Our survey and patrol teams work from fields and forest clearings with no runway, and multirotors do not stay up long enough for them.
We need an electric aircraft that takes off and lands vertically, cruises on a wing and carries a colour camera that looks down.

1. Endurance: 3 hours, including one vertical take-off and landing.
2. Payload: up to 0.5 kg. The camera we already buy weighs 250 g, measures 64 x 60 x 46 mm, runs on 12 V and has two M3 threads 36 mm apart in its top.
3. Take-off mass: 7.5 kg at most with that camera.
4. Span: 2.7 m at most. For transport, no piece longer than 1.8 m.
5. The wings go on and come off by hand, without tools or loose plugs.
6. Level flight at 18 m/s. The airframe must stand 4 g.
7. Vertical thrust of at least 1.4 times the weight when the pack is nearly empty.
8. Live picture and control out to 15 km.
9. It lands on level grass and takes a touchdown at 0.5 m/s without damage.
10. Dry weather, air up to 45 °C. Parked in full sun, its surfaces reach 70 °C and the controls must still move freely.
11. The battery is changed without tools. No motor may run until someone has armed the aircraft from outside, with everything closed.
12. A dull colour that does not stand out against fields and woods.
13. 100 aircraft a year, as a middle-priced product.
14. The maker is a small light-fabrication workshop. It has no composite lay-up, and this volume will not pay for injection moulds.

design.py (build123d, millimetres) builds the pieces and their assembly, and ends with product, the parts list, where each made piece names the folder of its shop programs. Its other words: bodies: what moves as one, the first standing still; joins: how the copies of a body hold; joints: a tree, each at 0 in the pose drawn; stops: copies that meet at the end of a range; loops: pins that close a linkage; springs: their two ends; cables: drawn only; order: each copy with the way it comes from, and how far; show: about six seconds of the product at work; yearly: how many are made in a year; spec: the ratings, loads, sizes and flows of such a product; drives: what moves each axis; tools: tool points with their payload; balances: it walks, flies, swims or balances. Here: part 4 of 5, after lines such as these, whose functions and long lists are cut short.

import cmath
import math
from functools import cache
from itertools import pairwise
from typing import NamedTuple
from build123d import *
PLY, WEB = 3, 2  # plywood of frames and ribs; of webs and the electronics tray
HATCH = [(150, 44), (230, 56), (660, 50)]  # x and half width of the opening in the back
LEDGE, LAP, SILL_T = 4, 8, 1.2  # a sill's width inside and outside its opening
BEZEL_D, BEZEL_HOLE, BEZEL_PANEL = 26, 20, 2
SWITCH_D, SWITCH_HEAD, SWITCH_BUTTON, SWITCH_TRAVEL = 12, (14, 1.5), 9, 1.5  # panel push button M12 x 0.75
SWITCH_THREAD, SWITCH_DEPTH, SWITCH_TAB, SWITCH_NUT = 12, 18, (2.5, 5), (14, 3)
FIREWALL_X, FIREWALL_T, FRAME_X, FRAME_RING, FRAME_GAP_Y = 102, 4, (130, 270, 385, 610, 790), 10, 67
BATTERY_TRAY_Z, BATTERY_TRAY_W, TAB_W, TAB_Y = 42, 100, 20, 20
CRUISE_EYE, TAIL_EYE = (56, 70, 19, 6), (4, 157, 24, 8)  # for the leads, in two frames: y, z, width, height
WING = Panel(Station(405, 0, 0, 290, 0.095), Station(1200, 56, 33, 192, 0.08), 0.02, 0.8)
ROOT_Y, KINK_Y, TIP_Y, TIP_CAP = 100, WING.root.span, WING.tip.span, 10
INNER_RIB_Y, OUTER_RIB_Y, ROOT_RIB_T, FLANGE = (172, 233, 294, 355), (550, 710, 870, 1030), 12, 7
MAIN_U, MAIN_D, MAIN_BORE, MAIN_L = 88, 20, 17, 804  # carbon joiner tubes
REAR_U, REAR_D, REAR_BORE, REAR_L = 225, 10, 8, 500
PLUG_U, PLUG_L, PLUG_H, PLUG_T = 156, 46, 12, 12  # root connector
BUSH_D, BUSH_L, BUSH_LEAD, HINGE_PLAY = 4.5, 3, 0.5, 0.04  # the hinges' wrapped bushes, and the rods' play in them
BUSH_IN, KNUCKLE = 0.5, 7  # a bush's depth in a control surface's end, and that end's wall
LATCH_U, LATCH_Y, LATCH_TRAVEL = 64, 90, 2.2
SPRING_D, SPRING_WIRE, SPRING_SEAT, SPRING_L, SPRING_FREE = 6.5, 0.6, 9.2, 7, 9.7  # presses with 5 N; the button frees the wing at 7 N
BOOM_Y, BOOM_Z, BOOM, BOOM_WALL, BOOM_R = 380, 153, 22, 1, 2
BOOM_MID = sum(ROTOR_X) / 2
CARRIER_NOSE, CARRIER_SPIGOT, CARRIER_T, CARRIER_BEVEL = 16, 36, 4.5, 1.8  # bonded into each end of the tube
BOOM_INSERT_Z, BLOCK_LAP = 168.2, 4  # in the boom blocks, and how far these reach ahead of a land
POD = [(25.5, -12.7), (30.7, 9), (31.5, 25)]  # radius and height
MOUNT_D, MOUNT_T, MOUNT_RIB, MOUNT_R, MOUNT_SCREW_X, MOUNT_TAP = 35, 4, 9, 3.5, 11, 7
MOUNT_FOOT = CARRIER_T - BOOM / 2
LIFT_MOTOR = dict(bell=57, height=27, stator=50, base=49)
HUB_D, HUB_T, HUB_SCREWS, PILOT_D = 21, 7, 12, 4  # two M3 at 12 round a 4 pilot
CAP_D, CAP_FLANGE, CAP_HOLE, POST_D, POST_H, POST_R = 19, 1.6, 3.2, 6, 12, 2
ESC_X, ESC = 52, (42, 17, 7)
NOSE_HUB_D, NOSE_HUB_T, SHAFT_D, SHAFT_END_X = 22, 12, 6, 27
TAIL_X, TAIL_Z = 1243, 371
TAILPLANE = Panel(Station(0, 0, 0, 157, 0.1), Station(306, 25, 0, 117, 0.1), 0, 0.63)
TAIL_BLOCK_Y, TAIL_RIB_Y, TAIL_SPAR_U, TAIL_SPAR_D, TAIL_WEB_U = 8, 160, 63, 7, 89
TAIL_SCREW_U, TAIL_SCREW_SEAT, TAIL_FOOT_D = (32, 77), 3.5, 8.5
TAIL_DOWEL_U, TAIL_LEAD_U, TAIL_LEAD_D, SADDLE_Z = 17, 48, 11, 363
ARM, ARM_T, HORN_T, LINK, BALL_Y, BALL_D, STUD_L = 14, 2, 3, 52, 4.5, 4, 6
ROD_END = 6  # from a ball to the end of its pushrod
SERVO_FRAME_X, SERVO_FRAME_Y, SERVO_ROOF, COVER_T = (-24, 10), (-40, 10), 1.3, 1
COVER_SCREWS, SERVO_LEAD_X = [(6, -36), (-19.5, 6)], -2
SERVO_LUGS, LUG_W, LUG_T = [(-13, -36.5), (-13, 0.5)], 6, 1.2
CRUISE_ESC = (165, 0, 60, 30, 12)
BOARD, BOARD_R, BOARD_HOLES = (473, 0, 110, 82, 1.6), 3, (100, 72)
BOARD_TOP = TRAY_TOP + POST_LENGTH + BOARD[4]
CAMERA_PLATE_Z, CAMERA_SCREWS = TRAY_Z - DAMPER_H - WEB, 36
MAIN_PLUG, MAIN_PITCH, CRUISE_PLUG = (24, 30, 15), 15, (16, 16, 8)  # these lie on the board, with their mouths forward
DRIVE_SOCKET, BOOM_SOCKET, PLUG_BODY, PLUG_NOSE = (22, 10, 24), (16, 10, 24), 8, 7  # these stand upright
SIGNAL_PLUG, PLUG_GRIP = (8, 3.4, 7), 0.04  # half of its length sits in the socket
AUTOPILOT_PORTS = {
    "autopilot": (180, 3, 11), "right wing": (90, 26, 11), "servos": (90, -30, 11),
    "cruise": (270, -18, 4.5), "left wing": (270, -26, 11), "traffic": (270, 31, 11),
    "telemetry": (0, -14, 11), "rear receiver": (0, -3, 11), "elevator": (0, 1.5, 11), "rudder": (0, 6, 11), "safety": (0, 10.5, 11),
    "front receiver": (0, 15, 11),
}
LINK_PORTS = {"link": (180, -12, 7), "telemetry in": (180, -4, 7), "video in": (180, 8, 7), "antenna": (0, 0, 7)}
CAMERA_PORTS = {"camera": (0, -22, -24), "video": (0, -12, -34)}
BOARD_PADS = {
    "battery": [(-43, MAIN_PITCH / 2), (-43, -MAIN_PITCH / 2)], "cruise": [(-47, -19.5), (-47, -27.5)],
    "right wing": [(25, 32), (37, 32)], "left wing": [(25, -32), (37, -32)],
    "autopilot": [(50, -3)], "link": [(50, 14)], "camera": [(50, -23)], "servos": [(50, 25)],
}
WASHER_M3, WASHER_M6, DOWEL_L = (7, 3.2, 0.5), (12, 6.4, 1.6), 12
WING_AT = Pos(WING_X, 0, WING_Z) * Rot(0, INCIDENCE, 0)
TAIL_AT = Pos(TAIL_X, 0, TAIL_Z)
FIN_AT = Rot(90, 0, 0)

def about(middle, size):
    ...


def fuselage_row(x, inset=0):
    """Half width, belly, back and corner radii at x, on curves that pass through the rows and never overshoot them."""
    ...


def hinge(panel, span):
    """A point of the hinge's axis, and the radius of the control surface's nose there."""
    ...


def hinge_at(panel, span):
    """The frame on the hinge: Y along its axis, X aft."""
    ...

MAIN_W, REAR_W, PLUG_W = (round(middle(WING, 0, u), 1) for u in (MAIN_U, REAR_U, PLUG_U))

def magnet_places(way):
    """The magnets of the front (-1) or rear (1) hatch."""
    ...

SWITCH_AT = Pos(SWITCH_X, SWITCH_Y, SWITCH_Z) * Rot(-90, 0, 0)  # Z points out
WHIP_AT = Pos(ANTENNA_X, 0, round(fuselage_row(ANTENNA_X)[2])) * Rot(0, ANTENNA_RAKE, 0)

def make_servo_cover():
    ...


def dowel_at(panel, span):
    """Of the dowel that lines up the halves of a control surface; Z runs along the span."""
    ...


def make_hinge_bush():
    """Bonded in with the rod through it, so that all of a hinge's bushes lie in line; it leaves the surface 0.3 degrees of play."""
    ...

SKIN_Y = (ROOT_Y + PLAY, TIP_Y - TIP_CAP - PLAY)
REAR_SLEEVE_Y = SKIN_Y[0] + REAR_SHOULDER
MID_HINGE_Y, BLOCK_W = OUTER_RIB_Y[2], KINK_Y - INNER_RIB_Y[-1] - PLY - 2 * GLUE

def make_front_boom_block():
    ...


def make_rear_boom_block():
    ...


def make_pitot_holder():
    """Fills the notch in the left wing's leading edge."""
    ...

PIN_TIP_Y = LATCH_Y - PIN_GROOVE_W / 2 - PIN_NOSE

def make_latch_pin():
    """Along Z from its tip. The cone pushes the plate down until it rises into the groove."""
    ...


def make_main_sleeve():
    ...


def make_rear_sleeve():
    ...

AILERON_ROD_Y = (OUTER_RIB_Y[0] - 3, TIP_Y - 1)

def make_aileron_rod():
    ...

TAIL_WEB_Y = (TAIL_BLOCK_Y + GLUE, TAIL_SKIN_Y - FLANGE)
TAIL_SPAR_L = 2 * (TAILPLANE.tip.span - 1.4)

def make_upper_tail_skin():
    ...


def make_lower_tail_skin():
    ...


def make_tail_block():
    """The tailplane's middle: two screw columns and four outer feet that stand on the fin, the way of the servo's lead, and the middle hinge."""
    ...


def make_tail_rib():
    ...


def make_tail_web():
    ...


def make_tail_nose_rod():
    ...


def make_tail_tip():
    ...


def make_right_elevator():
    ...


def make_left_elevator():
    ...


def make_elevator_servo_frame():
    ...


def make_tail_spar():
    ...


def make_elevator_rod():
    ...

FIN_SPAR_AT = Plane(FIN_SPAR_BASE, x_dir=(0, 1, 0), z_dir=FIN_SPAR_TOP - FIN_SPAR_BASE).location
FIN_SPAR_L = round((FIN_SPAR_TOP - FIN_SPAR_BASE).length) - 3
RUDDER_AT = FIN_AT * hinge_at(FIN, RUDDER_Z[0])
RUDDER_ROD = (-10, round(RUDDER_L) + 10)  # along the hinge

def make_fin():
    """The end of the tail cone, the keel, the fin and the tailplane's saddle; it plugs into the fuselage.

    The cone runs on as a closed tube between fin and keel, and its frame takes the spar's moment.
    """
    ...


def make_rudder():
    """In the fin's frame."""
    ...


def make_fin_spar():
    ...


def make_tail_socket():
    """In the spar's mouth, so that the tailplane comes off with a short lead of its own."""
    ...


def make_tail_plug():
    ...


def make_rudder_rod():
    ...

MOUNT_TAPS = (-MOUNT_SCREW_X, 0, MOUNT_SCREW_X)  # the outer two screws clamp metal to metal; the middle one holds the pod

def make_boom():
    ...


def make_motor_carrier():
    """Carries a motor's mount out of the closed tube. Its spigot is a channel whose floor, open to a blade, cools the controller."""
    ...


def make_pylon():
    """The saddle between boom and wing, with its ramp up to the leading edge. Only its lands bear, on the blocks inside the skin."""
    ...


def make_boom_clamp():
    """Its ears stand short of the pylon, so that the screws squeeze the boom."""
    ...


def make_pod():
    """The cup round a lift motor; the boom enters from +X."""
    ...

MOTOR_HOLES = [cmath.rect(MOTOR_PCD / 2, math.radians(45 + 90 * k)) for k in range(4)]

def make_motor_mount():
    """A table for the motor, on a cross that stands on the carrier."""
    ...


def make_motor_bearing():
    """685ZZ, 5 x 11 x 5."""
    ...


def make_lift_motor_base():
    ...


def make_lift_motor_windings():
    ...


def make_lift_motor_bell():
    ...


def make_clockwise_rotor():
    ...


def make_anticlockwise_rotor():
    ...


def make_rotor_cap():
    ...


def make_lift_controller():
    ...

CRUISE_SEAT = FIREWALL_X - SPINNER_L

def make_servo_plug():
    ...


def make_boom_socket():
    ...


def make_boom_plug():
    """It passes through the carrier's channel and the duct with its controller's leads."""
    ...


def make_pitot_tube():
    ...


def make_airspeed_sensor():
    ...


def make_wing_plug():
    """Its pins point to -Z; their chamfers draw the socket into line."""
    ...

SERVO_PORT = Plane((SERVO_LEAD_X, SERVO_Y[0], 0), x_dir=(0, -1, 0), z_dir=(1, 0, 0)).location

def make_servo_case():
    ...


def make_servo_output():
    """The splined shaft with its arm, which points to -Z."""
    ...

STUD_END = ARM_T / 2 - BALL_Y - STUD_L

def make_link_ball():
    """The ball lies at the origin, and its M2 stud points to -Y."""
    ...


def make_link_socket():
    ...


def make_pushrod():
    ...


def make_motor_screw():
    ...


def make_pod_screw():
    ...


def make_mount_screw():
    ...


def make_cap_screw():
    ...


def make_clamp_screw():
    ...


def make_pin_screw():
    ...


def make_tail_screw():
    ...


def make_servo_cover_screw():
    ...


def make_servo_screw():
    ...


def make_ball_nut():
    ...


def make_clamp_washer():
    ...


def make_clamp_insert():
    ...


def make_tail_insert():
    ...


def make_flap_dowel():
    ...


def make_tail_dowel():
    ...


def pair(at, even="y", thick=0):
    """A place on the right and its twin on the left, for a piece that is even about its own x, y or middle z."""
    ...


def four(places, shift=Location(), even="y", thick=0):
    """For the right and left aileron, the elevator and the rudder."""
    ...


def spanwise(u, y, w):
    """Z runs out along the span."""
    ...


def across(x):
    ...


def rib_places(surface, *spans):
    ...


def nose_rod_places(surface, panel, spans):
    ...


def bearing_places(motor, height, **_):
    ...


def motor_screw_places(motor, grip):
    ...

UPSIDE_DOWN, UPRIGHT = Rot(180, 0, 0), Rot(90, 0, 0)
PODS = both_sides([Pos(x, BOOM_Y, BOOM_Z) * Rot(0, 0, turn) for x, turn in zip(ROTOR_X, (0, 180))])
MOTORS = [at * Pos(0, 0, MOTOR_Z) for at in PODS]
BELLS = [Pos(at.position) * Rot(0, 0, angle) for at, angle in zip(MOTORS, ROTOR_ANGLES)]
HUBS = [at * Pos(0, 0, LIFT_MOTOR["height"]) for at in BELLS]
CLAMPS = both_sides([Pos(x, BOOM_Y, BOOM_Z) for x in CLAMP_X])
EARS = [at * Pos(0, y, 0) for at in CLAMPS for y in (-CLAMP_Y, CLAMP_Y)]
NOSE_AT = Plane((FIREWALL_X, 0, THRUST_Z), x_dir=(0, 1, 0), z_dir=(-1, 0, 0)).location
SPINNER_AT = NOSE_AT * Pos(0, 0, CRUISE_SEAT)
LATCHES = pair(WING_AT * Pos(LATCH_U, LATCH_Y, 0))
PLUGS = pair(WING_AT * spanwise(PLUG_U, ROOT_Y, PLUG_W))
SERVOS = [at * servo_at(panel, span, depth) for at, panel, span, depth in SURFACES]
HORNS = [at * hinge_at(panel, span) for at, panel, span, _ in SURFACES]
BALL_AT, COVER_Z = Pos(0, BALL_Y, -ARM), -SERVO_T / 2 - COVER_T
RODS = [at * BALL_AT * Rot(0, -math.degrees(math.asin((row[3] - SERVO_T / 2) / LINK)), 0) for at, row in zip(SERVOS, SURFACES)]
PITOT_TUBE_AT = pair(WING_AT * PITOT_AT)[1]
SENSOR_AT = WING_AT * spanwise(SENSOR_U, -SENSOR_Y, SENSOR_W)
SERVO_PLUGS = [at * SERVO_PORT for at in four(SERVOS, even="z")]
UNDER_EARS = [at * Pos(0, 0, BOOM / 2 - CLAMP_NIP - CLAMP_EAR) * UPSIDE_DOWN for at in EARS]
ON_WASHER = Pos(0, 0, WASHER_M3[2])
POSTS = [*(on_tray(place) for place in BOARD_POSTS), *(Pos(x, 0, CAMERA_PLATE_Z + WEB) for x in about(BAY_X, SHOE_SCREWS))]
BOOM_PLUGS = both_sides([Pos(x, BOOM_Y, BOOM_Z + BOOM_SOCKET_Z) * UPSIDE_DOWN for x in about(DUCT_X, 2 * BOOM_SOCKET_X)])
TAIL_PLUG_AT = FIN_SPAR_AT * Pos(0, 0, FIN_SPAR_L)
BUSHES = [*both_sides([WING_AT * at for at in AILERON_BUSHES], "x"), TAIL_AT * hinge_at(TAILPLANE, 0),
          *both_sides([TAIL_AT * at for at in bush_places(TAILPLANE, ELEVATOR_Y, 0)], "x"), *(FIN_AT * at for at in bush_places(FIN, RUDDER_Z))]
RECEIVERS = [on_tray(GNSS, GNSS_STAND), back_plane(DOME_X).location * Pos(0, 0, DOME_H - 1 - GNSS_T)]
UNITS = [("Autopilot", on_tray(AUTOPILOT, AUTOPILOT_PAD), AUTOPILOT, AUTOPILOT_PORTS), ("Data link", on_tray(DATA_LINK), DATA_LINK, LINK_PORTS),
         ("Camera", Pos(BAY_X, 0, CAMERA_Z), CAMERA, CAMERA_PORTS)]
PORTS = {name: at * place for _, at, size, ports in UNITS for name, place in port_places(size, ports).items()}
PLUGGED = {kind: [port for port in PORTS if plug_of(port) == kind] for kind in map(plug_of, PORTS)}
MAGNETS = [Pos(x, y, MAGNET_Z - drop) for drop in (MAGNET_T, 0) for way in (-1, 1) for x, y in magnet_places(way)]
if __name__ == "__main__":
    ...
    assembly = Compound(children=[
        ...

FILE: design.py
        *[at * make_main_sleeve() for at in pair(WING_AT * spanwise(MAIN_U, SKIN_Y[0], MAIN_W))],  # Main sleeve
        *[at * make_rear_sleeve() for at in pair(WING_AT * spanwise(REAR_U, REAR_SLEEVE_Y, REAR_W))],  # Rear sleeve
        *[at * make_wing_plug() for at in PLUGS],  # Wing plug
        *[at * make_latch_pin() for at in pair(WING_AT * spanwise(LATCH_U, PIN_TIP_Y, 0))],  # Latch pin
        *[at * make_pin_screw() for at in pair(WING_AT * spanwise(LATCH_U, ROOT_Y + ROOT_RIB_T, 0))],  # Pin screw
        *[at * make_aileron_rod() for at in pair(WING_AT * hinge_at(WING, AILERON_ROD_Y[0]) * spanwise(0, 0, 0))],  # Aileron rod
        *[at * make_front_boom_block() for at in pair(WING_AT * Pos(0, BOOM_Y, 0))],  # Front boom block
        *[at * make_rear_boom_block() for at in pair(WING_AT * Pos(0, BOOM_Y, 0))],  # Rear boom block
        *[at * Pos(0, 0, BOOM_INSERT_Z - BOOM_Z) * UPSIDE_DOWN * make_clamp_insert() for at in EARS],  # Clamp insert
        WING_AT * make_pitot_holder(),  # Pitot holder-1
        PITOT_TUBE_AT * make_pitot_tube(),  # Pitot tube-1
        SENSOR_AT * make_airspeed_sensor(),  # Airspeed sensor-1
        # Booms and lift drives
        *[at * make_pylon() for at in pair(Pos(0, BOOM_Y, 0))],  # Pylon
        *[at * make_boom() for at in pair(Pos(BOOM_MID, BOOM_Y, BOOM_Z))],  # Boom
        *[at * make_motor_carrier() for at in PODS],  # Motor carrier
        *[at * Pos(0, 0, -BOOM_SOCKET[2]) * make_boom_socket() for at in BOOM_PLUGS],  # Boom socket
        *[at * make_boom_plug() for at in BOOM_PLUGS],  # Boom plug
        *[at * make_boom_clamp() for at in CLAMPS],  # Boom clamp
        *[at * make_clamp_washer() for at in UNDER_EARS],  # Clamp washer
        *[at * ON_WASHER * make_clamp_screw() for at in UNDER_EARS],  # Clamp screw
        *[at * Pos(ESC_X, 0, MOUNT_FOOT) * make_lift_controller() for at in PODS],  # Lift controller
        *[at * make_pod() for at in PODS],  # Pod
        *[at * make_motor_mount() for at in PODS],  # Motor mount
        *[at * Pos(x, 0, -BOOM / 2) * UPSIDE_DOWN * make_mount_screw() for at in PODS for x in MOUNT_TAPS[::2]],  # Mount screw
        *[at * Pos(0, 0, POD[0][1]) * UPSIDE_DOWN * make_pod_screw() for at in PODS],  # Pod screw
        *[at * make_lift_motor_base() for at in MOTORS],  # Lift motor base
        *[at * make_lift_motor_windings() for at in MOTORS],  # Lift motor windings
        *[at * make_motor_bearing() for motor in MOTORS for at in bearing_places(motor, **LIFT_MOTOR)],  # Lift motor bearing
        *[at * make_lift_motor_bell() for at in BELLS],  # Lift motor bell
        *[at * make_motor_screw() for motor, grip in zip((*MOTORS, NOSE_AT), (*[MOUNT_T] * 4, FIREWALL_T)) for at in motor_screw_places(motor, grip)],  # Motor screw
        *[at * make_clockwise_rotor() for at in (HUBS[0], HUBS[3])],  # Clockwise rotor
        *[at * make_anticlockwise_rotor() for at in (HUBS[1], HUBS[2])],  # Anticlockwise rotor
        *[at * Pos(0, 0, HUB_T) * make_rotor_cap() for at in HUBS],  # Rotor cap
        *[at * Pos(x, 0, HUB_T + CAP_FLANGE) * make_cap_screw() for at in HUBS for x in about(0, HUB_SCREWS)],  # Cap screw
        # Tail
        Location() * make_fin(),  # Fin-1
        FIN_SPAR_AT * make_fin_spar(),  # Fin spar-1
        TAIL_PLUG_AT * make_tail_socket(),  # Tail socket-1
        TAIL_PLUG_AT * make_tail_plug(),  # Tail plug-1
        FIN_AT * make_rudder(),  # Rudder-1
        RUDDER_AT * spanwise(0, RUDDER_ROD[0], 0) * make_rudder_rod(),  # Rudder rod-1
        *[Pos(TAIL_X + u, 0, SADDLE_Z) * make_tail_insert() for u in TAIL_SCREW_U],  # Tail insert
        Pos(TAIL_X + TAIL_DOWEL_U, 0, SADDLE_Z - 5) * make_tail_dowel(),  # Tail dowel-1
        *[TAIL_AT * Pos(u, 0, TAIL_SCREW_SEAT) * make_tail_screw() for u in TAIL_SCREW_U],  # Tail screw
        TAIL_AT * make_upper_tail_skin(),  # Upper tail skin-1
        TAIL_AT * make_lower_tail_skin(),  # Lower tail skin-1
        TAIL_AT * make_tail_block(),  # Tail block-1
        TAIL_AT * spanwise(TAIL_SPAR_U, -TAIL_SPAR_L / 2, 0) * make_tail_spar(),  # Tail spar-1
        *[at * make_tail_rib() for at in rib_places(TAIL_AT, TAIL_RIB_Y)],  # Tail rib
        *[at * make_tail_web() for at in pair(TAIL_AT * across(TAIL_WEB_U), "z", WEB)],  # Tail web
        *[at * make_tail_nose_rod() for at in nose_rod_places(TAIL_AT, TAILPLANE, TAIL_WEB_Y)],  # Tail nose rod
        *[at * make_tail_tip() for at in pair(TAIL_AT, "z")],  # Tail tip
        TAIL_AT * make_elevator_servo_frame(),  # Elevator servo frame-1
        TAIL_AT * make_right_elevator(),  # Right elevator-1
        TAIL_AT * make_left_elevator(),  # Left elevator-1
        TAIL_AT * spanwise(hinge(TAILPLANE, 0)[0].X, 1 - TAILPLANE.tip.span, 0) * make_elevator_rod(),  # Elevator rod-1
        *[at * Pos(0, 0, -DOWEL_L / 2) * make_flap_dowel() for at in (*pair(WING_AT * dowel_at(WING, MID_HINGE_Y)), TAIL_AT * dowel_at(TAILPLANE, 0))],  # Flap dowel
        *[at * spanwise(0, -BUSH_L / 2, 0) * make_hinge_bush() for at in BUSHES],  # Hinge bush
        # Servos and linkages
        *[at * make_servo_case() for at in four(SERVOS, even="z")],  # Servo case
        *[at * make_servo_output() for at in four(SERVOS, even="x")],  # Servo output
        *[at * make_servo_plug() for at in SERVO_PLUGS],  # Servo plug
        *[at * make_servo_screw() for x, y in SERVO_LUGS for at in four(SERVOS, Pos(x, y, -LUG_T / 2) * UPSIDE_DOWN)],  # Servo screw
        *[at * make_servo_cover() for at in four(SERVOS, Pos(0, 0, COVER_Z), "z", COVER_T)],  # Servo cover
        *[at * make_servo_cover_screw() for x, y in COVER_SCREWS for at in four(SERVOS, Pos(x, y, COVER_Z) * UPSIDE_DOWN)],  # Servo cover screw
        *[at * make_link_ball() for levers in (SERVOS, HORNS) for at in four(levers, BALL_AT, "x")],  # Link ball
        *[at * make_ball_nut() for levers, thick in ((SERVOS, ARM_T), (HORNS, HORN_T)) for at in four(levers, Pos(0, ARM_T / 2 - thick, -ARM) * UPRIGHT)],  # Ball nut
        *[at * make_link_socket() for end in (Location(), Pos(LINK, 0, 0) * Rot(0, 0, 180)) for at in four(RODS, end)],  # Link socket
        *[at * make_pushrod() for at in four(RODS, Pos(ROD_END, 0, 0) * Rot(0, -90, 0))],  # Pushrod
    ])


# ---------------------------------------------------------------- the product: pieces

OLIVE, DARK = "#4f5d2f paint", "#3a3a3c paint"
BLACK, CARBON, YELLOW = "black plastic", "#1c1c1e plastic", "#e0b010 plastic"
SIDES = ("Right", "Left")
LIFT_UNIT = "brushless outrunner motor 5010, 450 rpm/V, 22.2 V, 45 A"
CRUISE_UNIT = "brushless outrunner motor 4120 with index sensor, 450 rpm/V, 22.2 V, 45 A"
SERVO_UNIT = "digital wing servo 30 x 30 x 10, 6 V, 0.55 N m, metal gears 250:1"
LINK_UNIT, MAIN_UNIT = "ball link M2", "anti-spark connector pair, 10 mm contacts, 180 A, 300 A peak"
CRUISE_PAIR, DRIVE_PAIR = "keyed connector pair, 2 poles, 60 A, lying", "keyed connector pair, 2 poles, 90 A, upright"
BOOM_PAIR, TAIL_PAIR = "keyed connector pair, 2 x 60 A and 1 signal contact", "round in-line connector pair, 3 poles, 3 A"
FLOATING_SOCKET = "floating wing connector socket, 2 x 100 A and 10 signal contacts"
SIGNAL_UNIT = "latching plug, 1.5 pitch, 4 ways, 3 A a contact"
SWITCH_UNIT = "panel push button 12 mm, momentary, flush, 2 A"


def handed(*names):
    return [f"{side} {name}" for name in names for side in SIDES]


def made(material, finish, *names):
    return {name: {"folder": name.lower().replace(" ", "_"), "material": material, "finish": finish} for name in names}


def unit(name, grams, finish, **more):
    return {"bought": name, "grams": grams, "finish": finish, **more}


def thread(d, start, end, male=False):
    return {"male": male, "d": d, "pitch": {2: 0.4, 3: 0.5, 6: 1, 12: 0.75}[d], "from": list(start), "to": list(end)}


BASE_THREADS = [thread(3, (p.real, p.imag, 0), (p.real, p.imag, 4)) for p in MOTOR_HOLES]
SHAFT_END = FIREWALL_X - SHAFT_END_X

PIECES = {
    **made("ASA", OLIVE, *handed("fuselage half", "upper skin", "inner lower skin", "outer lower skin"),
           "Upper tail skin", "Lower tail skin", "Servo cover"),
    **made("PA12", OLIVE, *handed("root fitting", "wing tip", "inner aileron", "outer aileron", "elevator"), "Front hatch", "Rear hatch",
           "Camera cover", "Antenna blade", "Dome", "Switch bezel", "Latch button", "Pitot holder", "Pylon", "Boom clamp", "Pod", "Fin", "Rudder", "Tail tip"),
    **made("PA12", "#50544a plastic", *handed("root rib", "servo frame"), "Front sill", "Rear sill", "Camera sill", "Receiver stand",
           "Back seam strip", "Belly seam strip", "Nose seam strip", "Middle seam strip", "Insert post",
           "Front boom block", "Rear boom block", "Tail block", "Elevator servo frame"),
    **made("PA12", DARK, "Spinner"),
    **made("plywood", "plywood", "Nose frame", "Battery frame", "Main frame", "Wing frame", "Tail frame", "Battery tray", "Electronics tray",
           "Camera plate", "Camera shoe", "Spar web", "Inner rib", "Kink rib", "Aileron root rib", "Servo rib", "Hinge rib", "Outer rib",
           "Inner aileron web", "Outer aileron web", "Tail rib", "Tail web", "Rear web", "Cheek", "Battery stop"),
    **made("phenolic laminate", "#6b4a2b plastic", "Firewall"),
    **made("foam", "black foam", "Front belly pad", "Rear belly pad", "Battery pad", "Autopilot pad"),  # closed-cell EVA
    **made("acrylic", "clear", "Camera window"),
    **made("aluminium 6061-T6", OLIVE, "Boom", "Rotor cap"),
    **made("aluminium 6061-T6", "black anodised aluminium", "Motor mount", "Spinner backplate"),
    **made("aluminium 6061-T6", "aluminium", "Motor carrier"),
    **made("stainless steel 304", "stainless steel", "Latch pin", "Latch plate", "Latch spring"),
    **made("FR4", "green", "Power board"),
    "Lift motor base": unit(LIFT_UNIT, 22, "black anodised aluminium", threads=BASE_THREADS),
    "Lift motor windings": unit(LIFT_UNIT, 80, "copper"),
    "Lift motor bearing": unit(LIFT_UNIT, 2, "steel"),
    "Lift motor bell": unit(LIFT_UNIT, 72, OLIVE, threads=[
        thread(3, (x, 0, LIFT_MOTOR["height"]), (x, 0, LIFT_MOTOR["height"] - 4)) for x in about(0, HUB_SCREWS)]),
    "Cruise motor base": unit(CRUISE_UNIT, 21, "black anodised aluminium", threads=BASE_THREADS),
    "Cruise motor windings": unit(CRUISE_UNIT, 105, "copper"),
    "Cruise motor bearing": unit(CRUISE_UNIT, 2, "steel"),
    "Cruise motor bell": unit(CRUISE_UNIT, 80, "black anodised aluminium", threads=[
        thread(SHAFT_D, (0, 0, SHAFT_END), (0, 0, CRUISE_SEAT + 10), True), thread(3, (0, 0, SHAFT_END), (0, 0, SHAFT_END - 8))]),
    "Clockwise rotor": unit("carbon propeller 16 x 6, clockwise", 26, DARK),
    "Anticlockwise rotor": unit("carbon propeller 16 x 6, anticlockwise", 26, DARK),
    "Nose propeller": unit("carbon propeller 13 x 8", 25, DARK),
    "Lift controller": unit("brushless speed controller 6S, 60 A", 14, BLACK),
    "Cruise controller": unit("brushless speed controller 6S, 60 A, with heat sink, propeller parking and telemetry", 45, "black anodised aluminium"),
    "Servo case": unit(SERVO_UNIT, 21, "#a02020 paint"),
    "Servo output": unit(SERVO_UNIT, 2, BLACK),
    "Link ball": unit(LINK_UNIT, 0.5, "brass", threads=[thread(2, (0, STUD_END, 0), (0, -BALL_Y, 0), True)]),
    "Link socket": unit(LINK_UNIT, 0.2, BLACK, threads=[thread(2, (13, 0, 0), (ROD_END - 1, 0, 0))]),
    "Battery": unit("semi-solid lithium-ion pouch battery pack 6S, 22.2 V, 30 Ah, 150 A, 300 A peak, with 200 A fuse, protection and thermistor",
                    2280, "#2b4f9e plastic"),
    "Battery strap": unit("hook and loop webbing strap 20 x 450", 7, "black fabric", material="fabric"),
    "Battery socket": unit(MAIN_UNIT, 18, BLACK),
    "Battery plug": unit(MAIN_UNIT, 20, BLACK),
    "Cruise socket": unit(CRUISE_PAIR, 3.5, YELLOW),
    "Cruise plug": unit(CRUISE_PAIR, 3.5, YELLOW),
    "Drive socket": unit(DRIVE_PAIR, 7, YELLOW),
    "Drive plug": unit(DRIVE_PAIR, 6, YELLOW),
    "Boom socket": unit(BOOM_PAIR, 4, YELLOW),
    "Boom plug": unit(BOOM_PAIR, 3.5, YELLOW),
    "Tail socket": unit(TAIL_PAIR, 1, BLACK),
    "Tail plug": unit(TAIL_PAIR, 0.8, BLACK),
    "Wing socket": unit(FLOATING_SOCKET, 8, BLACK),
    "Wing socket frame": unit(FLOATING_SOCKET, 2.5, BLACK),
    "Wing plug": unit("wing connector plug, 2 x 100 A and 10 signal contacts", 11, BLACK),
    "Loom plug": unit("latching plug, 1.5 pitch, 8 ways, 3 A a contact", 0.4, "white plastic"),
    "Rail plug": unit("keyed plug, 2 poles, 15 A", 1, YELLOW),
    "Antenna plug": unit("coaxial snap-on plug MMCX, 50 ohm", 0.7, "brass"),
    "Signal plug": unit(SIGNAL_UNIT, 0.2, "white plastic"),
    "Servo plug": unit(SIGNAL_UNIT, 0.2, "white plastic"),
    "Autopilot": unit("autopilot module with inertial units and barometer, 5 V 3 W", 60, "#d2691e plastic"),
    "Data link": unit("video and telemetry radio module with heat sink and fan, 15 km, 12 V 6 W", 55, "black anodised aluminium"),
    "Traffic receiver": unit("ADS-B receiver module, 5 V 0.2 W", 8, BLACK),
    "Servo regulator": unit("switching regulator module, 22.2 V to 6 V, 10 A", 16, "black anodised aluminium"),
    "Safety switch": unit(SWITCH_UNIT, 5, "black anodised aluminium", threads=[thread(SWITCH_D, (0, 0, -SWITCH_THREAD), (0, 0, 0), True)]),
    "Switch button": unit(SWITCH_UNIT, 0.8, "red plastic"),
    "Switch nut": unit(SWITCH_UNIT, 1.1, "brass", threads=[thread(SWITCH_D, (0, 0, -BEZEL_PANEL), (0, 0, -BEZEL_PANEL - SWITCH_NUT[1]))]),
    "Satellite receiver": unit("RTK satellite receiver module with patch antenna and compass, 5 V 0.5 W", 14, "#d8d2c0 plastic"),
    "Antenna": unit("whip antenna 2.4 GHz", 4, BLACK),
    "Airspeed sensor": unit("differential pressure sensor module, 5 V", 4, BLACK),
    "Pitot tube": unit("pitot-static tube 4 x 110", 5, OLIVE),
    "Camera": unit("colour camera module 1920 x 1080, 12 V 4 W", 250, BLACK, threads=[
        thread(3, (x, 0, 0), (x, 0, -6)) for x in about(0, CAMERA_SCREWS)]),
    "Camera damper": unit("silicone damping ball 14", 1.5, "#3060c0 rubber", material="silicone"),
    "Main joiner": unit("carbon tube 20 x 17", 109, CARBON),
    "Rear joiner": unit("carbon tube 10 x 8", 22, CARBON),  # tubes come cut to length and chamfered, this one also drilled
    "Fuselage sleeve": unit("glass fibre sleeve for a 20 tube", 11, "#c9c7a8 plastic"),
    "Main sleeve": unit("glass fibre sleeve for a 20 tube", 17, "#c9c7a8 plastic"),
    "Rear sleeve": unit("glass fibre sleeve for a 10 tube", 4.5, "#c9c7a8 plastic"),
    "Upper spar cap": unit("pultruded carbon strip 8 x 1.5", 20, CARBON),  # straight as bought; the web bends it through the kink
    "Lower spar cap": unit("pultruded carbon strip 8 x 1.5", 20, CARBON),
    "Tail spar": unit("carbon tube 7 x 5", 18, CARBON),
    "Fin spar": unit("carbon tube 10 x 9", 5.5, CARBON),
    "Upper doubler": unit("carbon sheet 0.3, fibres at 45 degrees, 119 x 256", 14, CARBON),
    "Lower doubler": unit("carbon sheet 0.3, fibres at 45 degrees, 119 x 256", 14, CARBON),
    "Stringer": unit("pultruded carbon strip 3 x 1", 3.6, CARBON),
    **{f"{name} nose rod": unit("carbon tube 3 x 2", grams, CARBON)
       for name, grams in {"Inner": 1.8, "Outer": 4.7, "Middle": 1.6, "Tip": 3, "Tail": 1.7}.items()},
    "Hinge bush": unit("wrapped composite bush 3 x 4.5 x 3", 0.2, "tin-plated steel"),
    "Aileron rod": unit("carbon tube 3 x 2", 4, CARBON),
    "Elevator rod": unit("carbon tube 3 x 2", 3.7, CARBON),
    "Rudder rod": unit("carbon tube 3 x 2", 1.3, CARBON),
    **{name: {"bought": size} for size, names in {
        "ISO7380 M3x6": ["Camera screw", "Board screw"], "ISO7380 M3x8": ["Motor screw"],
        "ISO7380 M3x10": ["Pin screw", "Shoe screw", "Mount screw"], "ISO7380 M3x12": ["Cap screw", "Pod screw"], "ISO7380 M3x16": ["Clamp screw"],
        "ISO7380 M3x20": ["Joiner screw"], "ISO7380 M3x30": ["Spinner screw"], "ISO7380 M4x16": ["Tail screw"],
        "TAPPING 2.2x6.5": ["Servo screw", "Servo cover screw"], "TAPPING 2.2x9.5": ["Camera cover screw"], "ROD M2x40": ["Pushrod"],
        "ISO10511 M2": ["Ball nut"], "ISO10511 M3": ["Joiner nut"], "ISO7040 M6": ["Propeller nut"],
        "ISO7089 M3": ["Clamp washer", "Joiner washer"], "ISO7089 M6": ["Propeller washer"],
        "INSERT M3x5": ["Clamp insert", "Post insert"], "INSERT M4x6": ["Tail insert"],
        "ISO2338 2x12": ["Flap dowel"], "ISO2338 3x12": ["Tail dowel"], "MAGNET 6x3": ["Magnet"],
    }.items() for name in names},
}


# ---------------------------------------------------------------- bodies and joints


def nth(n, *names, each=1):
    """The copies that belong to the n-th wing, rotor or linkage."""
    return [f"{name}-{(n - 1) * each + k + 1}" for name in names for k in range(each)]


def own(n, *names):
    """The handed pieces of the n-th side."""
    return [f"{SIDES[n - 1]} {name}-1" for name in names]


def ends(n, name):
    """The two copies of the n-th servo or linkage."""
    return [f"{name}-{n}", f"{name}-{n + 4}"]


def xyz(at, *point):
    return [round(v, 3) for v in (at * Pos(*point or (0, 0, 0))).position]


def way(at, *direction):
    return [round(v, 5) for v in (at * Pos(*direction)).position - at.position]


WINGS = {1: "right wing", 2: "left wing"}
WING_TRAVEL = {1: MAIN_L / 2 + ROOT_Y, 2: MAIN_L / 2 - ROOT_Y}  # the main joiner is bonded into the right wing
ROTORS = {1: "front right rotor", 2: "rear right rotor", 3: "front left rotor", 4: "rear left rotor"}
BLADES = {1: "Clockwise rotor-1", 2: "Anticlockwise rotor-1", 3: "Anticlockwise rotor-2", 4: "Clockwise rotor-2"}
FLAPS = {1: ("right aileron", "right wing", 20), 2: ("left aileron", "left wing", 20), 3: ("elevator", "frame", 20), 4: ("rudder", "frame", 25)}
FLAP_PIECES = {1: own(1, "inner aileron", "outer aileron") + ["Flap dowel-1"], 2: own(2, "inner aileron", "outer aileron") + ["Flap dowel-2"],
               3: ["Right elevator-1", "Left elevator-1", "Flap dowel-3"], 4: ["Rudder-1"]}
OUTER_RIBS = ("Aileron root rib", "Servo rib", "Hinge rib", "Outer rib")
AILERON_WEBS = ("Inner aileron web", "Outer aileron web")
BOOM_BLOCKS = ("Front boom block", "Rear boom block")
BUSH_SEATS = [*(seat for n in WINGS for seat in nth(n, "Aileron root rib", "Hinge rib") + own(n, *["inner aileron"] * 2, *["outer aileron"] * 2)),
              "Tail block-1", *["Right elevator-1"] * 2, *["Left elevator-1"] * 2, *["Rudder-1"] * 2]
NOSE_RODS = {1: ["Inner nose rod-1", "Outer nose rod-1"], 2: ["Inner nose rod-2", "Middle nose rod-1", "Tip nose rod-1"]}
PORT_COPIES = {port: f"{kind}-{k}" for kind, ports in PLUGGED.items() for k, port in enumerate(ports, 1)}


def bushes_in(*seats):
    return {f"Hinge bush-{k}": at for k, (seat, at) in enumerate(zip(BUSH_SEATS, BUSHES), 1) if seat in seats}


def inner_ribs(n):
    return nth(n, "Inner rib", each=len(INNER_RIB_Y))


def stator(n):
    return nth(n, "Lift motor base", "Lift motor windings") + nth(n, "Lift motor bearing", each=2)


def wing_pieces(n):
    return [
        *own(n, "upper skin", "inner lower skin", "outer lower skin", "root rib", "wing tip", "servo frame"),
        *nth(n, "Upper spar cap", "Lower spar cap", "Spar web", "Kink rib", *OUTER_RIBS, *AILERON_WEBS, *BOOM_BLOCKS, "Main sleeve", "Rear sleeve",
             "Wing plug", "Latch pin", "Pin screw", "Aileron rod", "Pylon", "Boom", "Servo case", "Servo plug", "Servo cover"),
        *inner_ribs(n), *nth(n, "Rear web", "Upper doubler", "Lower doubler"), *NOSE_RODS[n], *bushes_in(*nth(n, *OUTER_RIBS)),
        *nth(n, "Stringer", "Boom clamp", "Boom socket", "Boom plug", "Motor carrier", "Lift controller", "Pod", "Pod screw", "Motor mount", each=2),
        *stator(2 * n - 1), *stator(2 * n),
        *nth(n, "Clamp insert", "Clamp washer", "Clamp screw", "Mount screw", each=4), *nth(n, "Motor screw", each=8),
        *ends(n, "Servo screw"), *ends(n, "Servo cover screw"),
        *(nth(1, "Pitot holder", "Pitot tube", "Airspeed sensor") if n == 2 else nth(1, "Main joiner")),
    ]


def pivot(name, on, at, axis, travel=None):
    joint = {"name": name, "type": "hinge", "on": on, "moves": name, "at": xyz(at), "axis": way(at, *axis)}
    return {**joint, "range": [-travel, travel]} if travel else joint


BODIES = {"frame": ["Right fuselage half-1"],
          "nose propeller": nth(1, "Cruise motor bell", "Spinner backplate", "Nose propeller", "Propeller washer", "Propeller nut", "Spinner", "Spinner screw")}
JOINTS, LOOPS, STOPS, SPRINGS = [], [], [], []
# The nose propeller pulls 40 N at rest and 6 N at 18 m/s. It reaches below the belly, so its controller parks it level for take-off and landing.
DRIVES = [{"joint": "nose propeller", "by": nth(1, "Cruise motor windings", "Cruise motor bell"), "rated": 0.6, "peak": 0.9, "speed": 51000}]
for n, wing in WINGS.items():
    latch, at = f"{wing} latch", LATCHES[n - 1]
    BODIES |= {wing: wing_pieces(n), latch: nth(n, "Latch plate", "Latch button")}
    JOINTS += [
        {"name": latch, "type": "slide", "on": "frame", "moves": latch, "at": xyz(at), "axis": way(at, 0, 0, -1), "range": [0, LATCH_TRAVEL]},
        {"name": wing, "type": "slide", "on": "frame", "moves": wing, "at": xyz(at, MAIN_U - LATCH_U, 0, MAIN_W), "axis": [0, 3 - 2 * n, 0],
         "range": [0, WING_TRAVEL[n]], "comes_out": True, "after": {latch: LATCH_TRAVEL}, "holds_by": nth(n, "Latch plate", "Latch pin")},
    ]
    STOPS += [{"joint": latch, "at": stop, "between": nth(n, piece) + own(n, "root fitting")} for stop, piece in ((0, "Latch plate"), (LATCH_TRAVEL, "Latch button"))]
    SPRINGS += [{"copy": f"Latch spring-{n}", "from": ["frame", xyz(at, 0, 0, SPRING_SEAT)], "to": [latch, xyz(at, 0, 0, SPRING_SEAT + SPRING_L)]}]
BODIES["safety button"] = ["Switch button-1"]
JOINTS += [pivot("nose propeller", "frame", SPINNER_AT, (0, 0, 1)),
           {"name": "safety button", "type": "slide", "on": "frame", "moves": "safety button", "at": xyz(SWITCH_AT), "axis": way(SWITCH_AT, 0, 0, -1),
            "range": [0, SWITCH_TRAVEL]}]
STOPS += [{"joint": "safety button", "at": SWITCH_TRAVEL, "between": nth(1, "Switch button", "Safety switch")}]
# A lift rotor hovers at 5700 rpm and 0.4 N m, and gives 38 N, twice its share of the weight, at 8000 rpm and 0.78 N m. That takes 38 A and,
# with the drops in pack, leads and windings, 22 V; at the end of a flight, on 20.4 V, it gives 33 N. Yaw loses an eighth to the wings' twist.
for n, rotor in ROTORS.items():
    BODIES[rotor] = [BLADES[n], *nth(n, "Lift motor bell", "Rotor cap"), *nth(n, "Cap screw", each=2)]
    JOINTS += [pivot(rotor, WINGS[(n + 1) // 2], HUBS[n - 1], (0, 0, 1))]
    DRIVES += [{"joint": rotor, "by": nth(n, "Lift motor windings", "Lift motor bell"), "rated": 0.5, "peak": 0.95, "speed": 48000}]
for n, (name, on, travel) in FLAPS.items():
    servo, pushrod = f"{name} servo", f"{name} pushrod"
    BODIES |= {name: [*FLAP_PIECES[n], *bushes_in(*FLAP_PIECES[n]), *nth(n + 4, "Link ball", "Ball nut")],
               servo: nth(n, "Servo output", "Link ball", "Ball nut"),
               pushrod: nth(n, "Pushrod") + ends(n, "Link socket")}
    JOINTS += [pivot(servo, on, four(SERVOS)[n - 1], (0, 1, 0), travel), pivot(pushrod, servo, four(RODS)[n - 1], (0, 1, 0), travel),
               pivot(name, on, four(HORNS)[n - 1], (0, 1, 0), travel)]
    LOOPS += [{"between": [pushrod, name], "at": xyz(four(HORNS, BALL_AT)[n - 1]), "axis": way(four(HORNS)[n - 1], 0, 1, 0)}]
    DRIVES += [{"joint": servo, "by": nth(n, "Servo case", "Servo output"), "rated": 0.2, "peak": 0.55, "speed": 400}]


# ---------------------------------------------------------------- joins


def joined(these, those, how="glue"):
    return [[a, b, how] for a in these for b in those]


def each_to_each(these, those, how="glue"):
    return [[a, b, how] for a, b in zip(these, those)]


HALVES = own(1, "fuselage half") + own(2, "fuselage half")
TAIL_SKINS = nth(1, "Upper tail skin", "Lower tail skin")
MAGNET_SEATS = [f"{end} {piece}-1" for piece in ("sill", "hatch") for end, side in (("Front", -1), ("Rear", 1)) for _ in magnet_places(side)]
MAGNET_PAIRS = len(MAGNETS) // 2
# Structure is bonded with filled acrylic adhesive, with a bead inside each butt seam; sleeves and wing connectors are bonded while mated.
JOINS = [
    *joined(HALVES[:1], HALVES[1:]),
    *joined(nth(1, "Firewall", "Nose frame", "Battery frame", "Main frame", "Wing frame", "Tail frame", "Front sill", "Rear sill", "Camera sill",
                "Back seam strip", "Belly seam strip", "Nose seam strip", "Middle seam strip", "Fin", "Front belly pad", "Rear belly pad"), HALVES),
    *joined(["Nose seam strip-1"], nth(1, "Nose frame", "Battery frame", "Main frame")), *joined(["Middle seam strip-1"], ["Wing frame-1"]),
    *joined(["Battery tray-1"], [*nth(1, "Nose frame", "Battery frame", "Main frame", "Battery pad"), *nth(1, "Battery stop", each=2)]),
    *joined(nth(1, "Cheek", each=2), nth(1, "Main frame", "Wing frame", "Electronics tray", "Fuselage sleeve")),
    *each_to_each(nth(1, "Cheek", each=2), HALVES),
    *each_to_each(bushes_in(*BUSH_SEATS), BUSH_SEATS),
    *joined(["Electronics tray-1"], [*nth(1, "Main frame", "Wing frame", "Tail frame", "Receiver stand"), *nth(1, "Insert post", each=4)]),
    *joined(["Camera plate-1"], nth(3, "Insert post", each=2)),
    *each_to_each(nth(1, "Antenna", "Camera window", "Tail dowel", "Fin spar", "Main joiner"), nth(1, "Antenna blade", "Camera cover", "Fin", "Fin", "Main sleeve")),
    *each_to_each(nth(1, "Magnet", each=len(MAGNETS)), MAGNET_SEATS),
    *each_to_each(nth(1, "Magnet", each=MAGNET_PAIRS), nth(2, "Magnet", each=MAGNET_PAIRS), "magnet"),
    *joined(nth(1, "Battery strap", each=2), nth(1, "Battery", "Battery tray"), "tie"),  # drawn tight and closed by hook and loop
    *joined(nth(1, "Camera damper", each=4), nth(1, "Electronics tray", "Camera plate"), "snap"),
    *joined([*nth(1, "Battery socket", "Cruise socket"), *nth(1, "Drive socket", each=2)], ["Power board-1"], "solder"),
    *(join for n in FLAPS for join in joined(nth(n, "Pushrod"), ends(n, "Link socket"))),  # a drop on each thread, once the length is set
    *joined(["Tail block-1", *nth(1, "Tail rib", "Tail web", "Tail tip", "Tail nose rod", each=2)], TAIL_SKINS),
    *joined(["Tail spar-1"], ["Tail block-1", *nth(1, "Tail rib", each=2)]),
    *joined(["Lower tail skin-1"], nth(1, "Upper tail skin", "Elevator servo frame")),

    *joined(["Pitot holder-1"], own(2, "upper skin", "outer lower skin")),
    *(join for pieces in FLAP_PIECES.values() for join in joined(pieces[2:], pieces[:2]) + joined(pieces[:1], pieces[1:2])),
    # Held by foam tape, which peels off for a change
    *joined(["Electronics tray-1"], nth(1, "Autopilot pad", "Data link", "Traffic receiver", "Servo regulator")),
    *each_to_each(nth(1, "Autopilot", "Cruise controller") + nth(1, "Satellite receiver", each=2), nth(1, "Autopilot pad", "Battery tray", "Receiver stand", "Dome")),
    # Set in silicone, which is cut or twisted free for a change
    *joined(nth(1, "Antenna blade", "Dome"), HALVES),
    *each_to_each(nth(1, "Pitot tube", "Airspeed sensor", "Rudder rod", "Tail socket", "Switch bezel"),
                  nth(1, "Pitot holder", "Left root rib", "Fin", "Fin spar", "Right fuselage half")),
    *joined(["Elevator rod-1"], nth(1, "Tail tip", each=2)),
    *(join for n in WINGS for join in joined(nth(n, "Aileron rod"), own(n, "wing tip"))),
    *each_to_each(nth(1, "Lift controller", each=4), nth(1, "Motor carrier", each=4)),
    # Plugs held by their contacts, ribs and latches, and knurled inserts melted in
    *([PORT_COPIES[port], f"{name}-1", "press"] for name, *_, ports in UNITS for port in ports),
    *([*nth(n, "Servo plug", "Servo case"), "press"] for n in FLAPS),
    *each_to_each(nth(1, "Post insert", each=len(POSTS)), nth(1, "Insert post", each=len(POSTS)), "press"),
    *each_to_each(nth(1, "Clamp insert", each=len(EARS)), [block for n in WINGS for block in nth(n, *BOOM_BLOCKS) for _ in range(2)], "press"),
    *joined(nth(1, "Tail insert", each=2), ["Fin-1"], "press"),
]
for n in WINGS:
    upper, inner, outer, root, tip, fitting = own(n, "upper skin", "inner lower skin", "outer lower skin", "root rib", "wing tip", "root fitting")
    JOINS += [
        *joined([fitting], [HALVES[n - 1], "Fuselage sleeve-1", *nth(n, "Wing socket frame")]),
        [*nth(n, "Latch plate", "Latch button"), "glue"],
        *joined([root, *inner_ribs(n), *nth(n, "Kink rib", *BOOM_BLOCKS)], [upper, inner]),
        *joined([tip, *nth(n, *OUTER_RIBS, *AILERON_WEBS)], [upper, outer]),
        *joined([upper], [inner, outer, *nth(n, "Upper spar cap")]),
        *joined([outer], [*own(n, "servo frame"), *nth(n, "Kink rib", "Lower spar cap")]),
        *joined([inner], nth(n, "Lower spar cap")),
        *joined(nth(n, "Spar web"), [root, *inner_ribs(n), *nth(n, "Upper spar cap", "Lower spar cap", "Kink rib", *OUTER_RIBS)]),
        *joined(nth(n, "Main sleeve"), [root, *inner_ribs(n), *nth(n, "Front boom block")]),
        *joined(nth(n, *BOOM_BLOCKS), [inner_ribs(n)[-1], *nth(n, "Kink rib", "Pylon")]),
        *joined(nth(n, "Rear sleeve"), [root, *nth(n, "Rear web")]),
        *joined(nth(n, "Rear web"), [root, *inner_ribs(n), *nth(n, "Kink rib", "Rear boom block")]),
        *joined(nth(n, "Upper doubler", "Lower doubler"), [root, *inner_ribs(n), *nth(n, "Rear web")]),
        *joined(nth(n, "Upper doubler"), [upper, *nth(n, "Upper spar cap")]), *joined(nth(n, "Lower doubler"), [inner, *nth(n, "Lower spar cap")]),
        *joined(nth(n, "Stringer", each=2), [upper, *nth(n, *OUTER_RIBS)]),
        *joined(NOSE_RODS[n][:1], [upper, inner]), *joined(NOSE_RODS[n][1:], [upper, outer]),
        *joined(nth(n, "Pylon"), nth(n, "Boom socket", each=2)), *joined(nth(n, "Boom"), nth(n, "Motor carrier", each=2)),
        *joined([root], nth(n, "Wing plug", "Latch pin")),
    ]


# ---------------------------------------------------------------- order of assembly

UP, DOWN, FORE, AFT, LEFT, RIGHT = [0, 0, 1], [0, 0, -1], [-1, 0, 0], [1, 0, 0], [0, -1, 0], [0, 1, 0]
OVER_WING, UNDER_WING = way(WING_AT, 0, 0, 1), way(WING_AT, 0, 0, -1)


def put(copies, side=None, travel=40, **more):
    copies = [copies] if isinstance(copies, str) else copies
    return {"put": copies, **({"from": side, "travel": travel} if side else {}), **more}


def group(name, *steps):
    return {"group": name, "steps": list(steps)}


def bush_steps(*seats):
    return [put(bush, way(at, 0, 1, 0), KNUCKLE) for bush, at in bushes_in(*seats).items()]


def bushed(seat):
    return group(f"{seat} bushed", put(seat), *bush_steps(seat))


def flap_steps(n, side):
    """The halves are bonded on their dowel."""
    first, second, dowel = FLAP_PIECES[n]
    return group(FLAPS[n][0], put(first), *bush_steps(first), put(dowel, side, 15), bushed(second), put(f"@{second} bushed", side, 15))


def linkage_steps(n):
    servo, rod_at = four(SERVOS, even="x")[n - 1], four(RODS)[n - 1]
    under, drive, link = way(servo, 0, 0, -1), f"{FLAPS[n][0]} drive", f"{FLAPS[n][0]} link"
    return [
        group(drive, put(nth(n, "Servo case", "Servo output")), put(nth(n, "Servo plug"), way(SERVO_PLUGS[n - 1], 1, 0, 0), 6)),
        put(f"@{drive}", under, 25), put(ends(n, "Servo screw"), under, 15), put(nth(n, "Servo cover"), under, 25), put(ends(n, "Servo cover screw"), under, 12),
        group(link, put(nth(n, "Pushrod")), put(nth(n, "Link ball", "Link socket"), way(rod_at, -1, 0, 0), 12),
              put(nth(n + 4, "Link ball", "Link socket"), way(rod_at, 1, 0, 0), 12)),
        put(f"@{link}", way(servo, 0, 1, 0), 10), put(ends(n, "Ball nut"), way(servo, 0, -1, 0), 6),
    ]


def lift_drive_steps(n):
    drive, end = f"lift drive {n}", FORE if n % 2 else AFT
    return [
        group(drive, put(nth(n, "Motor mount")), put(stator(n) + nth(n, "Lift motor bell"), UP), put(nth(n, "Motor screw", each=4), DOWN, 25)),
        put(nth(n, "Motor carrier"), end, CARRIER_SPIGOT + 5), put(nth(n, "Lift controller"), end, 55),
        put(nth(n, "Pod"), end, 60), put(f"@{drive}", UP),
        put(nth(n, "Mount screw", each=2) + nth(n, "Pod screw"), DOWN, 15),
    ]


def wing_steps(n):
    outboard, inboard = (RIGHT, LEFT) if n == 1 else (LEFT, RIGHT)
    name, horn_at = WINGS[n], four(HORNS, even="x")[n - 1]
    return group(
        name,
        put(own(n, "inner lower skin")), put(nth(n, "Lower doubler"), OVER_WING), put(nth(n, "Lower spar cap"), OVER_WING),
        put(own(n, "outer lower skin"), UNDER_WING), *(put(nose, OVER_WING) for nose in NOSE_RODS[n]),
        put(nth(n, "Spar web", "Rear web"), OVER_WING), put(inner_ribs(n) + nth(n, "Kink rib", *OUTER_RIBS), OVER_WING),
        *bush_steps(*nth(n, *OUTER_RIBS)),
        *(step for k, block in enumerate(BOOM_BLOCKS) for step in (
            group(f"{name} block {k}", put(nth(n, block)), put(nth(2 * n - 1 + k, "Clamp insert", each=2), DOWN, 15)), put(f"@{name} block {k}", OVER_WING))),
        put(nth(n, "Upper spar cap"), OVER_WING), put(nth(n, *AILERON_WEBS) + own(n, "servo frame"), OVER_WING), put(nth(n, "Stringer", each=2), OVER_WING),
        group(f"{name} root", put(own(n, "root rib")), put(nth(n, "Latch pin", "Wing plug"), inboard, 20), put(nth(n, "Pin screw"), outboard, 15)),
        put(f"@{name} root", OVER_WING), put(nth(n, "Main sleeve"), inboard, 310),
        put(nth(n, "Rear sleeve"), path=[[ROOT_RIB_T * v for v in outboard], way(WING_AT, 0, 0, 40)]), put(own(n, "wing tip"), OVER_WING),
        *([put("Pitot holder-1", OVER_WING), put("Pitot tube-1", way(WING_AT, -1, 0, 0), 50), put("Airspeed sensor-1", inboard, 20)]
          if n == 2 else [put("Main joiner-1", inboard, 310)]),
        put(nth(n, "Upper doubler"), OVER_WING), put(own(n, "upper skin"), OVER_WING),
        flap_steps(n, outboard), put(f"@{FLAPS[n][0]}", way(horn_at, 1 if n == 1 else -1, 0, 0), 30),
        put(nth(n, "Aileron rod"), way(horn_at, 0, 1, 0), 660), *linkage_steps(n),
        put(nth(n, "Pylon"), DOWN), put(nth(n, "Boom socket", each=2), DOWN, 30), put(nth(n, "Boom plug", each=2), DOWN, 15),
        group(f"{name} boom", put(nth(n, "Boom")), *lift_drive_steps(2 * n - 1), *lift_drive_steps(2 * n)),
        put(f"@{name} boom", DOWN), put(nth(n, "Boom clamp", each=2), DOWN),
        put(nth(n, "Clamp washer", each=4), DOWN, 20), put(nth(n, "Clamp screw", each=4), DOWN, 30),
    )


def root_steps(n):
    outboard, name = RIGHT if n == 1 else LEFT, f"root fitting {n}"
    return [
        group(name, put(own(n, "root fitting")), put(nth(n, "Wing socket frame", "Wing socket"), outboard, 20), put(nth(n, "Latch plate"), UNDER_WING),
              put(nth(n, "Latch spring"), OVER_WING, 20), put(nth(n, "Latch button"), OVER_WING, 20)),
        put(f"@{name}", outboard, 120),
    ]


def with_magnets(name, side):
    return group(name, put(nth(1, name)), put([f"Magnet-{k}" for k, seat in enumerate(MAGNET_SEATS, 1) if seat == f"{name}-1"], side, 6))


def post_steps(numbers):
    return [put([f"{name}-{k}" for k in numbers], UP, 10) for name in ("Insert post", "Post insert")]


def plug_steps(ports, rise):
    return [put(PORT_COPIES[port], path=[way(PORTS[port], SIGNAL_PLUG[0] / 2 + 1, 0, 0), [0, 0, rise]]) for port in ports]


ORDER = [
    put(HALVES[0]),
    with_magnets("Front sill", UP), with_magnets("Rear sill", UP),
    put("@Front sill", LEFT, 140), put("@Rear sill", LEFT, 140), put(nth(1, "Camera sill", "Back seam strip", "Belly seam strip"), LEFT, 120),
    group("camera mount", put("Camera plate-1"), *post_steps((5, 6)), put(nth(1, "Camera damper", each=4), UP, 10)),
    group(
        "electronics", put("Electronics tray-1"), put("@camera mount", DOWN, 10), *post_steps((1, 2, 3, 4)),
        group("board", put("Power board-1"), *(put(socket, UP, 10) for socket in nth(1, "Battery socket", "Cruise socket") + nth(1, "Drive socket", each=2))),
        put("@board", UP, 20), put(nth(1, "Board screw", each=4), UP, 25),
        put("Cheek-1", RIGHT, 10), put("Cheek-2", LEFT, 10), put("Wing frame-1", AFT, 200), put("Tail frame-1", AFT, 10),
        put(nth(1, "Autopilot pad", "Data link", "Traffic receiver", "Servo regulator", "Receiver stand"), UP), put(nth(1, "Autopilot", "Satellite receiver"), UP),
    ),
    group("skeleton", put("Battery tray-1"), put("Battery frame-1", FORE, 150), put("Nose frame-1", FORE, 10), put("Main frame-1", AFT, 10),
          put(nth(1, "Battery stop", each=2), UP, 10), put(nth(1, "Battery pad", "Cruise controller"), UP, 10), put("@electronics", AFT, 10),
          put(nth(1, "Nose seam strip", "Middle seam strip"), DOWN, 10)),
    put("@skeleton", LEFT, 180),
    *plug_steps(AUTOPILOT_PORTS | LINK_PORTS, 25), put("Cruise plug-1", FORE, CRUISE_PLUG[0] / 2 + 1),
    group("cruise motor", put("Firewall-1"),
          put(nth(1, "Cruise motor base", "Cruise motor windings", "Cruise motor bell") + nth(1, "Cruise motor bearing", each=2), FORE, 20),
          put(nth(5, "Motor screw", each=4), AFT, 15)),
    put("@cruise motor", LEFT, 130),
    group("fin", put("Fin-1"), put("Fin spar-1", way(FIN_SPAR_AT, 0, 0, 1), FIN_SPAR_L + 20), put(["Tail dowel-1", *nth(1, "Tail insert", each=2)], UP, 15),
          put("Tail socket-1", way(FIN_SPAR_AT, 0, 0, 1), 20), put("Tail plug-1", way(FIN_SPAR_AT, 0, 0, 1), 15),
          bushed("Rudder-1"), put("@Rudder-1 bushed", AFT, 30), put("Rudder rod-1", way(RUDDER_AT, 0, 1, 0), 240), *linkage_steps(4)),
    put("@fin", LEFT, 70), put(HALVES[1], LEFT, 100),
    put("Fuselage sleeve-1", RIGHT, 2 * ROOT_Y), *root_steps(1), *root_steps(2), put(nth(1, "Drive plug", each=2), UP, 40),
    put("Rear joiner-1", RIGHT, REAR_L), put(nth(1, "Joiner washer", each=2), OVER_WING, 10), put(nth(1, "Joiner screw", each=2), OVER_WING, 25),
    put(nth(2, "Joiner washer", each=2), UNDER_WING, 10), put(nth(1, "Joiner nut", each=2), UNDER_WING, 10),
    group("blade", put("Antenna blade-1"), put("Antenna-1", way(WHIP_AT, 0, 0, -1), 75)), put("@blade", UP, 10),
    group("dome", put("Dome-1"), put("Satellite receiver-2", way(RECEIVERS[1], 0, 0, -1), 15)), put("@dome", UP, 10),
    group("switch", put("Switch bezel-1"), put("Switch nut-1", LEFT, 10), put(nth(1, "Safety switch", "Switch button"), RIGHT, 25)), put("@switch", RIGHT, 30),
    put(nth(1, "Front belly pad", "Rear belly pad"), DOWN, 10),
    group("camera", put("Camera-1"), put("Camera shoe-1", UP, 10), put(nth(1, "Camera screw", each=2), UP, 10), *plug_steps(CAMERA_PORTS, -25)),
    put("@camera", DOWN, 115), put(nth(1, "Shoe screw", each=2), DOWN, 110),
    group("camera cover", put("Camera cover-1"), put("Camera window-1", UP, 10)), put("@camera cover", DOWN, 15),
    put(nth(1, "Camera cover screw", each=4), DOWN, 15),
    group(
        "tailplane", put("Lower tail skin-1"), put("Elevator servo frame-1", UP, 20), put(nth(1, "Tail nose rod", each=2), UP, 20),
        group("tail spar", put("Tail block-1"), *bush_steps("Tail block-1"), put("Tail spar-1", RIGHT, 320), put("Tail rib-1", RIGHT, 160), put("Tail rib-2", LEFT, 160),
              put("Tail tip-1", RIGHT, 20), put("Tail tip-2", LEFT, 20)),
        put("@tail spar", UP, 20), put(nth(1, "Tail web", each=2), UP, 20), put("Upper tail skin-1", UP, 20),
        flap_steps(3, LEFT), put("@elevator", AFT, 30), put("Elevator rod-1", RIGHT, 620), *linkage_steps(3),
    ),
    put("@tailplane", UP, 20), put(nth(1, "Tail screw", each=2), UP, 25),
    *(step for n, side in ((1, RIGHT), (2, LEFT)) for step in (
        wing_steps(n), put(f"@{WINGS[n]}", side, WING_TRAVEL[n] + 5, aside={name: way(WING_AT, 0, 0, -LATCH_TRAVEL) for name in nth(n, "Latch plate", "Latch button")}))),
    # All blades go on before the pack is plugged in
    *(put(nth(1, name), FORE) for name in ("Spinner backplate", "Nose propeller", "Propeller washer", "Propeller nut", "Spinner", "Spinner screw")),
    put(list(BLADES.values()), UP, 10), put(nth(1, "Rotor cap", each=4), UP, 10), put(nth(1, "Cap screw", each=8), UP, 20),
    put("Battery-1", UP, 170), put(nth(1, "Battery strap", each=2), in_place="tied"), put("Battery plug-1", path=[[-MAIN_PLUG[0] / 2 - 1, 0, 0], [0, 0, 60]]),
    with_magnets("Front hatch", DOWN), with_magnets("Rear hatch", DOWN),
    put("@Rear hatch", path=[[-5, 0, 0.5], [0, 0, 30]]),
    put("@Front hatch", turn={"at": [HATCH[0][0] + LEDGE, 0, round(fuselage_row(HATCH[0][0] + LEDGE)[2] - 2)], "axis": LEFT, "angle": 1.5}, path=[[5, 0, 1.6], [0, 0, 30]]),
]


# ---------------------------------------------------------------- cables

RED, CORE, GREY = "red rubber", "black rubber", "grey rubber"
LOOM_Z, SOCKET_Y = PORTS["autopilot"].position.Z, ROOT_Y - PLUG_T
ESC_Y, ESC_Z = -CRUISE_ESC[3] / 2, BATTERY_TRAY_Z + PLY + 7.5  # where the leads meet the cruise controller


def cable(body, d, finish, *corners):
    """Straight runs between the corners, joined by bends of a little over three diameters."""
    corners = [Vector(*corner) for corner in corners]
    runs = [(b - a).normalized() for a, b in pairwise(corners)]
    points = [(corners[0], runs[0])]
    for corner, before, after in zip(corners[1:], runs, runs[1:]):
        arm = max(3.3 * d * math.tan(math.radians(before.get_angle(after)) / 2), d)
        points += [(corner - before * arm, before), (corner + after * arm, after)]
    points.append((corners[-1], runs[-1]))
    return {"d": d, "finish": finish, "through": [[body, [round(v, 2) for v in at], [round(v, 4) for v in run]] for at, run in points]}


def servo_lead(body, corners, twist=0):
    """Three cores side by side: across the aircraft at the first corners, and from the twist on along it."""
    spreads = [Vector(0, 1.5, 0) if k < twist else Vector(1.5, 0, 0) for k in range(len(corners))]
    return [cable(body, 1.2, finish, *(Vector(*corner) + spread * k for corner, spread in zip(corners, spreads)))
            for k, finish in ((-1, "brown rubber"), (0, RED), (1, "orange rubber"))]


def from_pad(name, k, top):
    """A lead's first run, up from the power board."""
    x, y = BOARD_PADS[name][k]
    return (BOARD[0] + x, y, BOARD_TOP), (BOARD[0] + x, y, top)


def from_port(name, run=8):
    return [xyz(PORTS[name], SIGNAL_PLUG[0] / 2 + x, 0, 0) for x in (0, run)]


def to_port(name, run=8):
    return from_port(name, run)[::-1]


def to_servo(at):
    return [xyz(at * SERVO_PORT, SIGNAL_PLUG[0] / 2 + x, 0, 0) for x in (12, 0)]


def lane(k):
    return -CRUISE_EYE[0] + 5 * (1 - k)


def to_controller(k):
    """The k-th of the cruise controller's leads, beside the pack and through the battery frame."""
    x = CRUISE_ESC[0] + 24 - 6 * k
    return [*((FRAME_X[1] + dx, lane(k), CRUISE_EYE[1]) for dx in (20, -15)), (x, lane(k), ESC_Z), (x, ESC_Y, ESC_Z)]
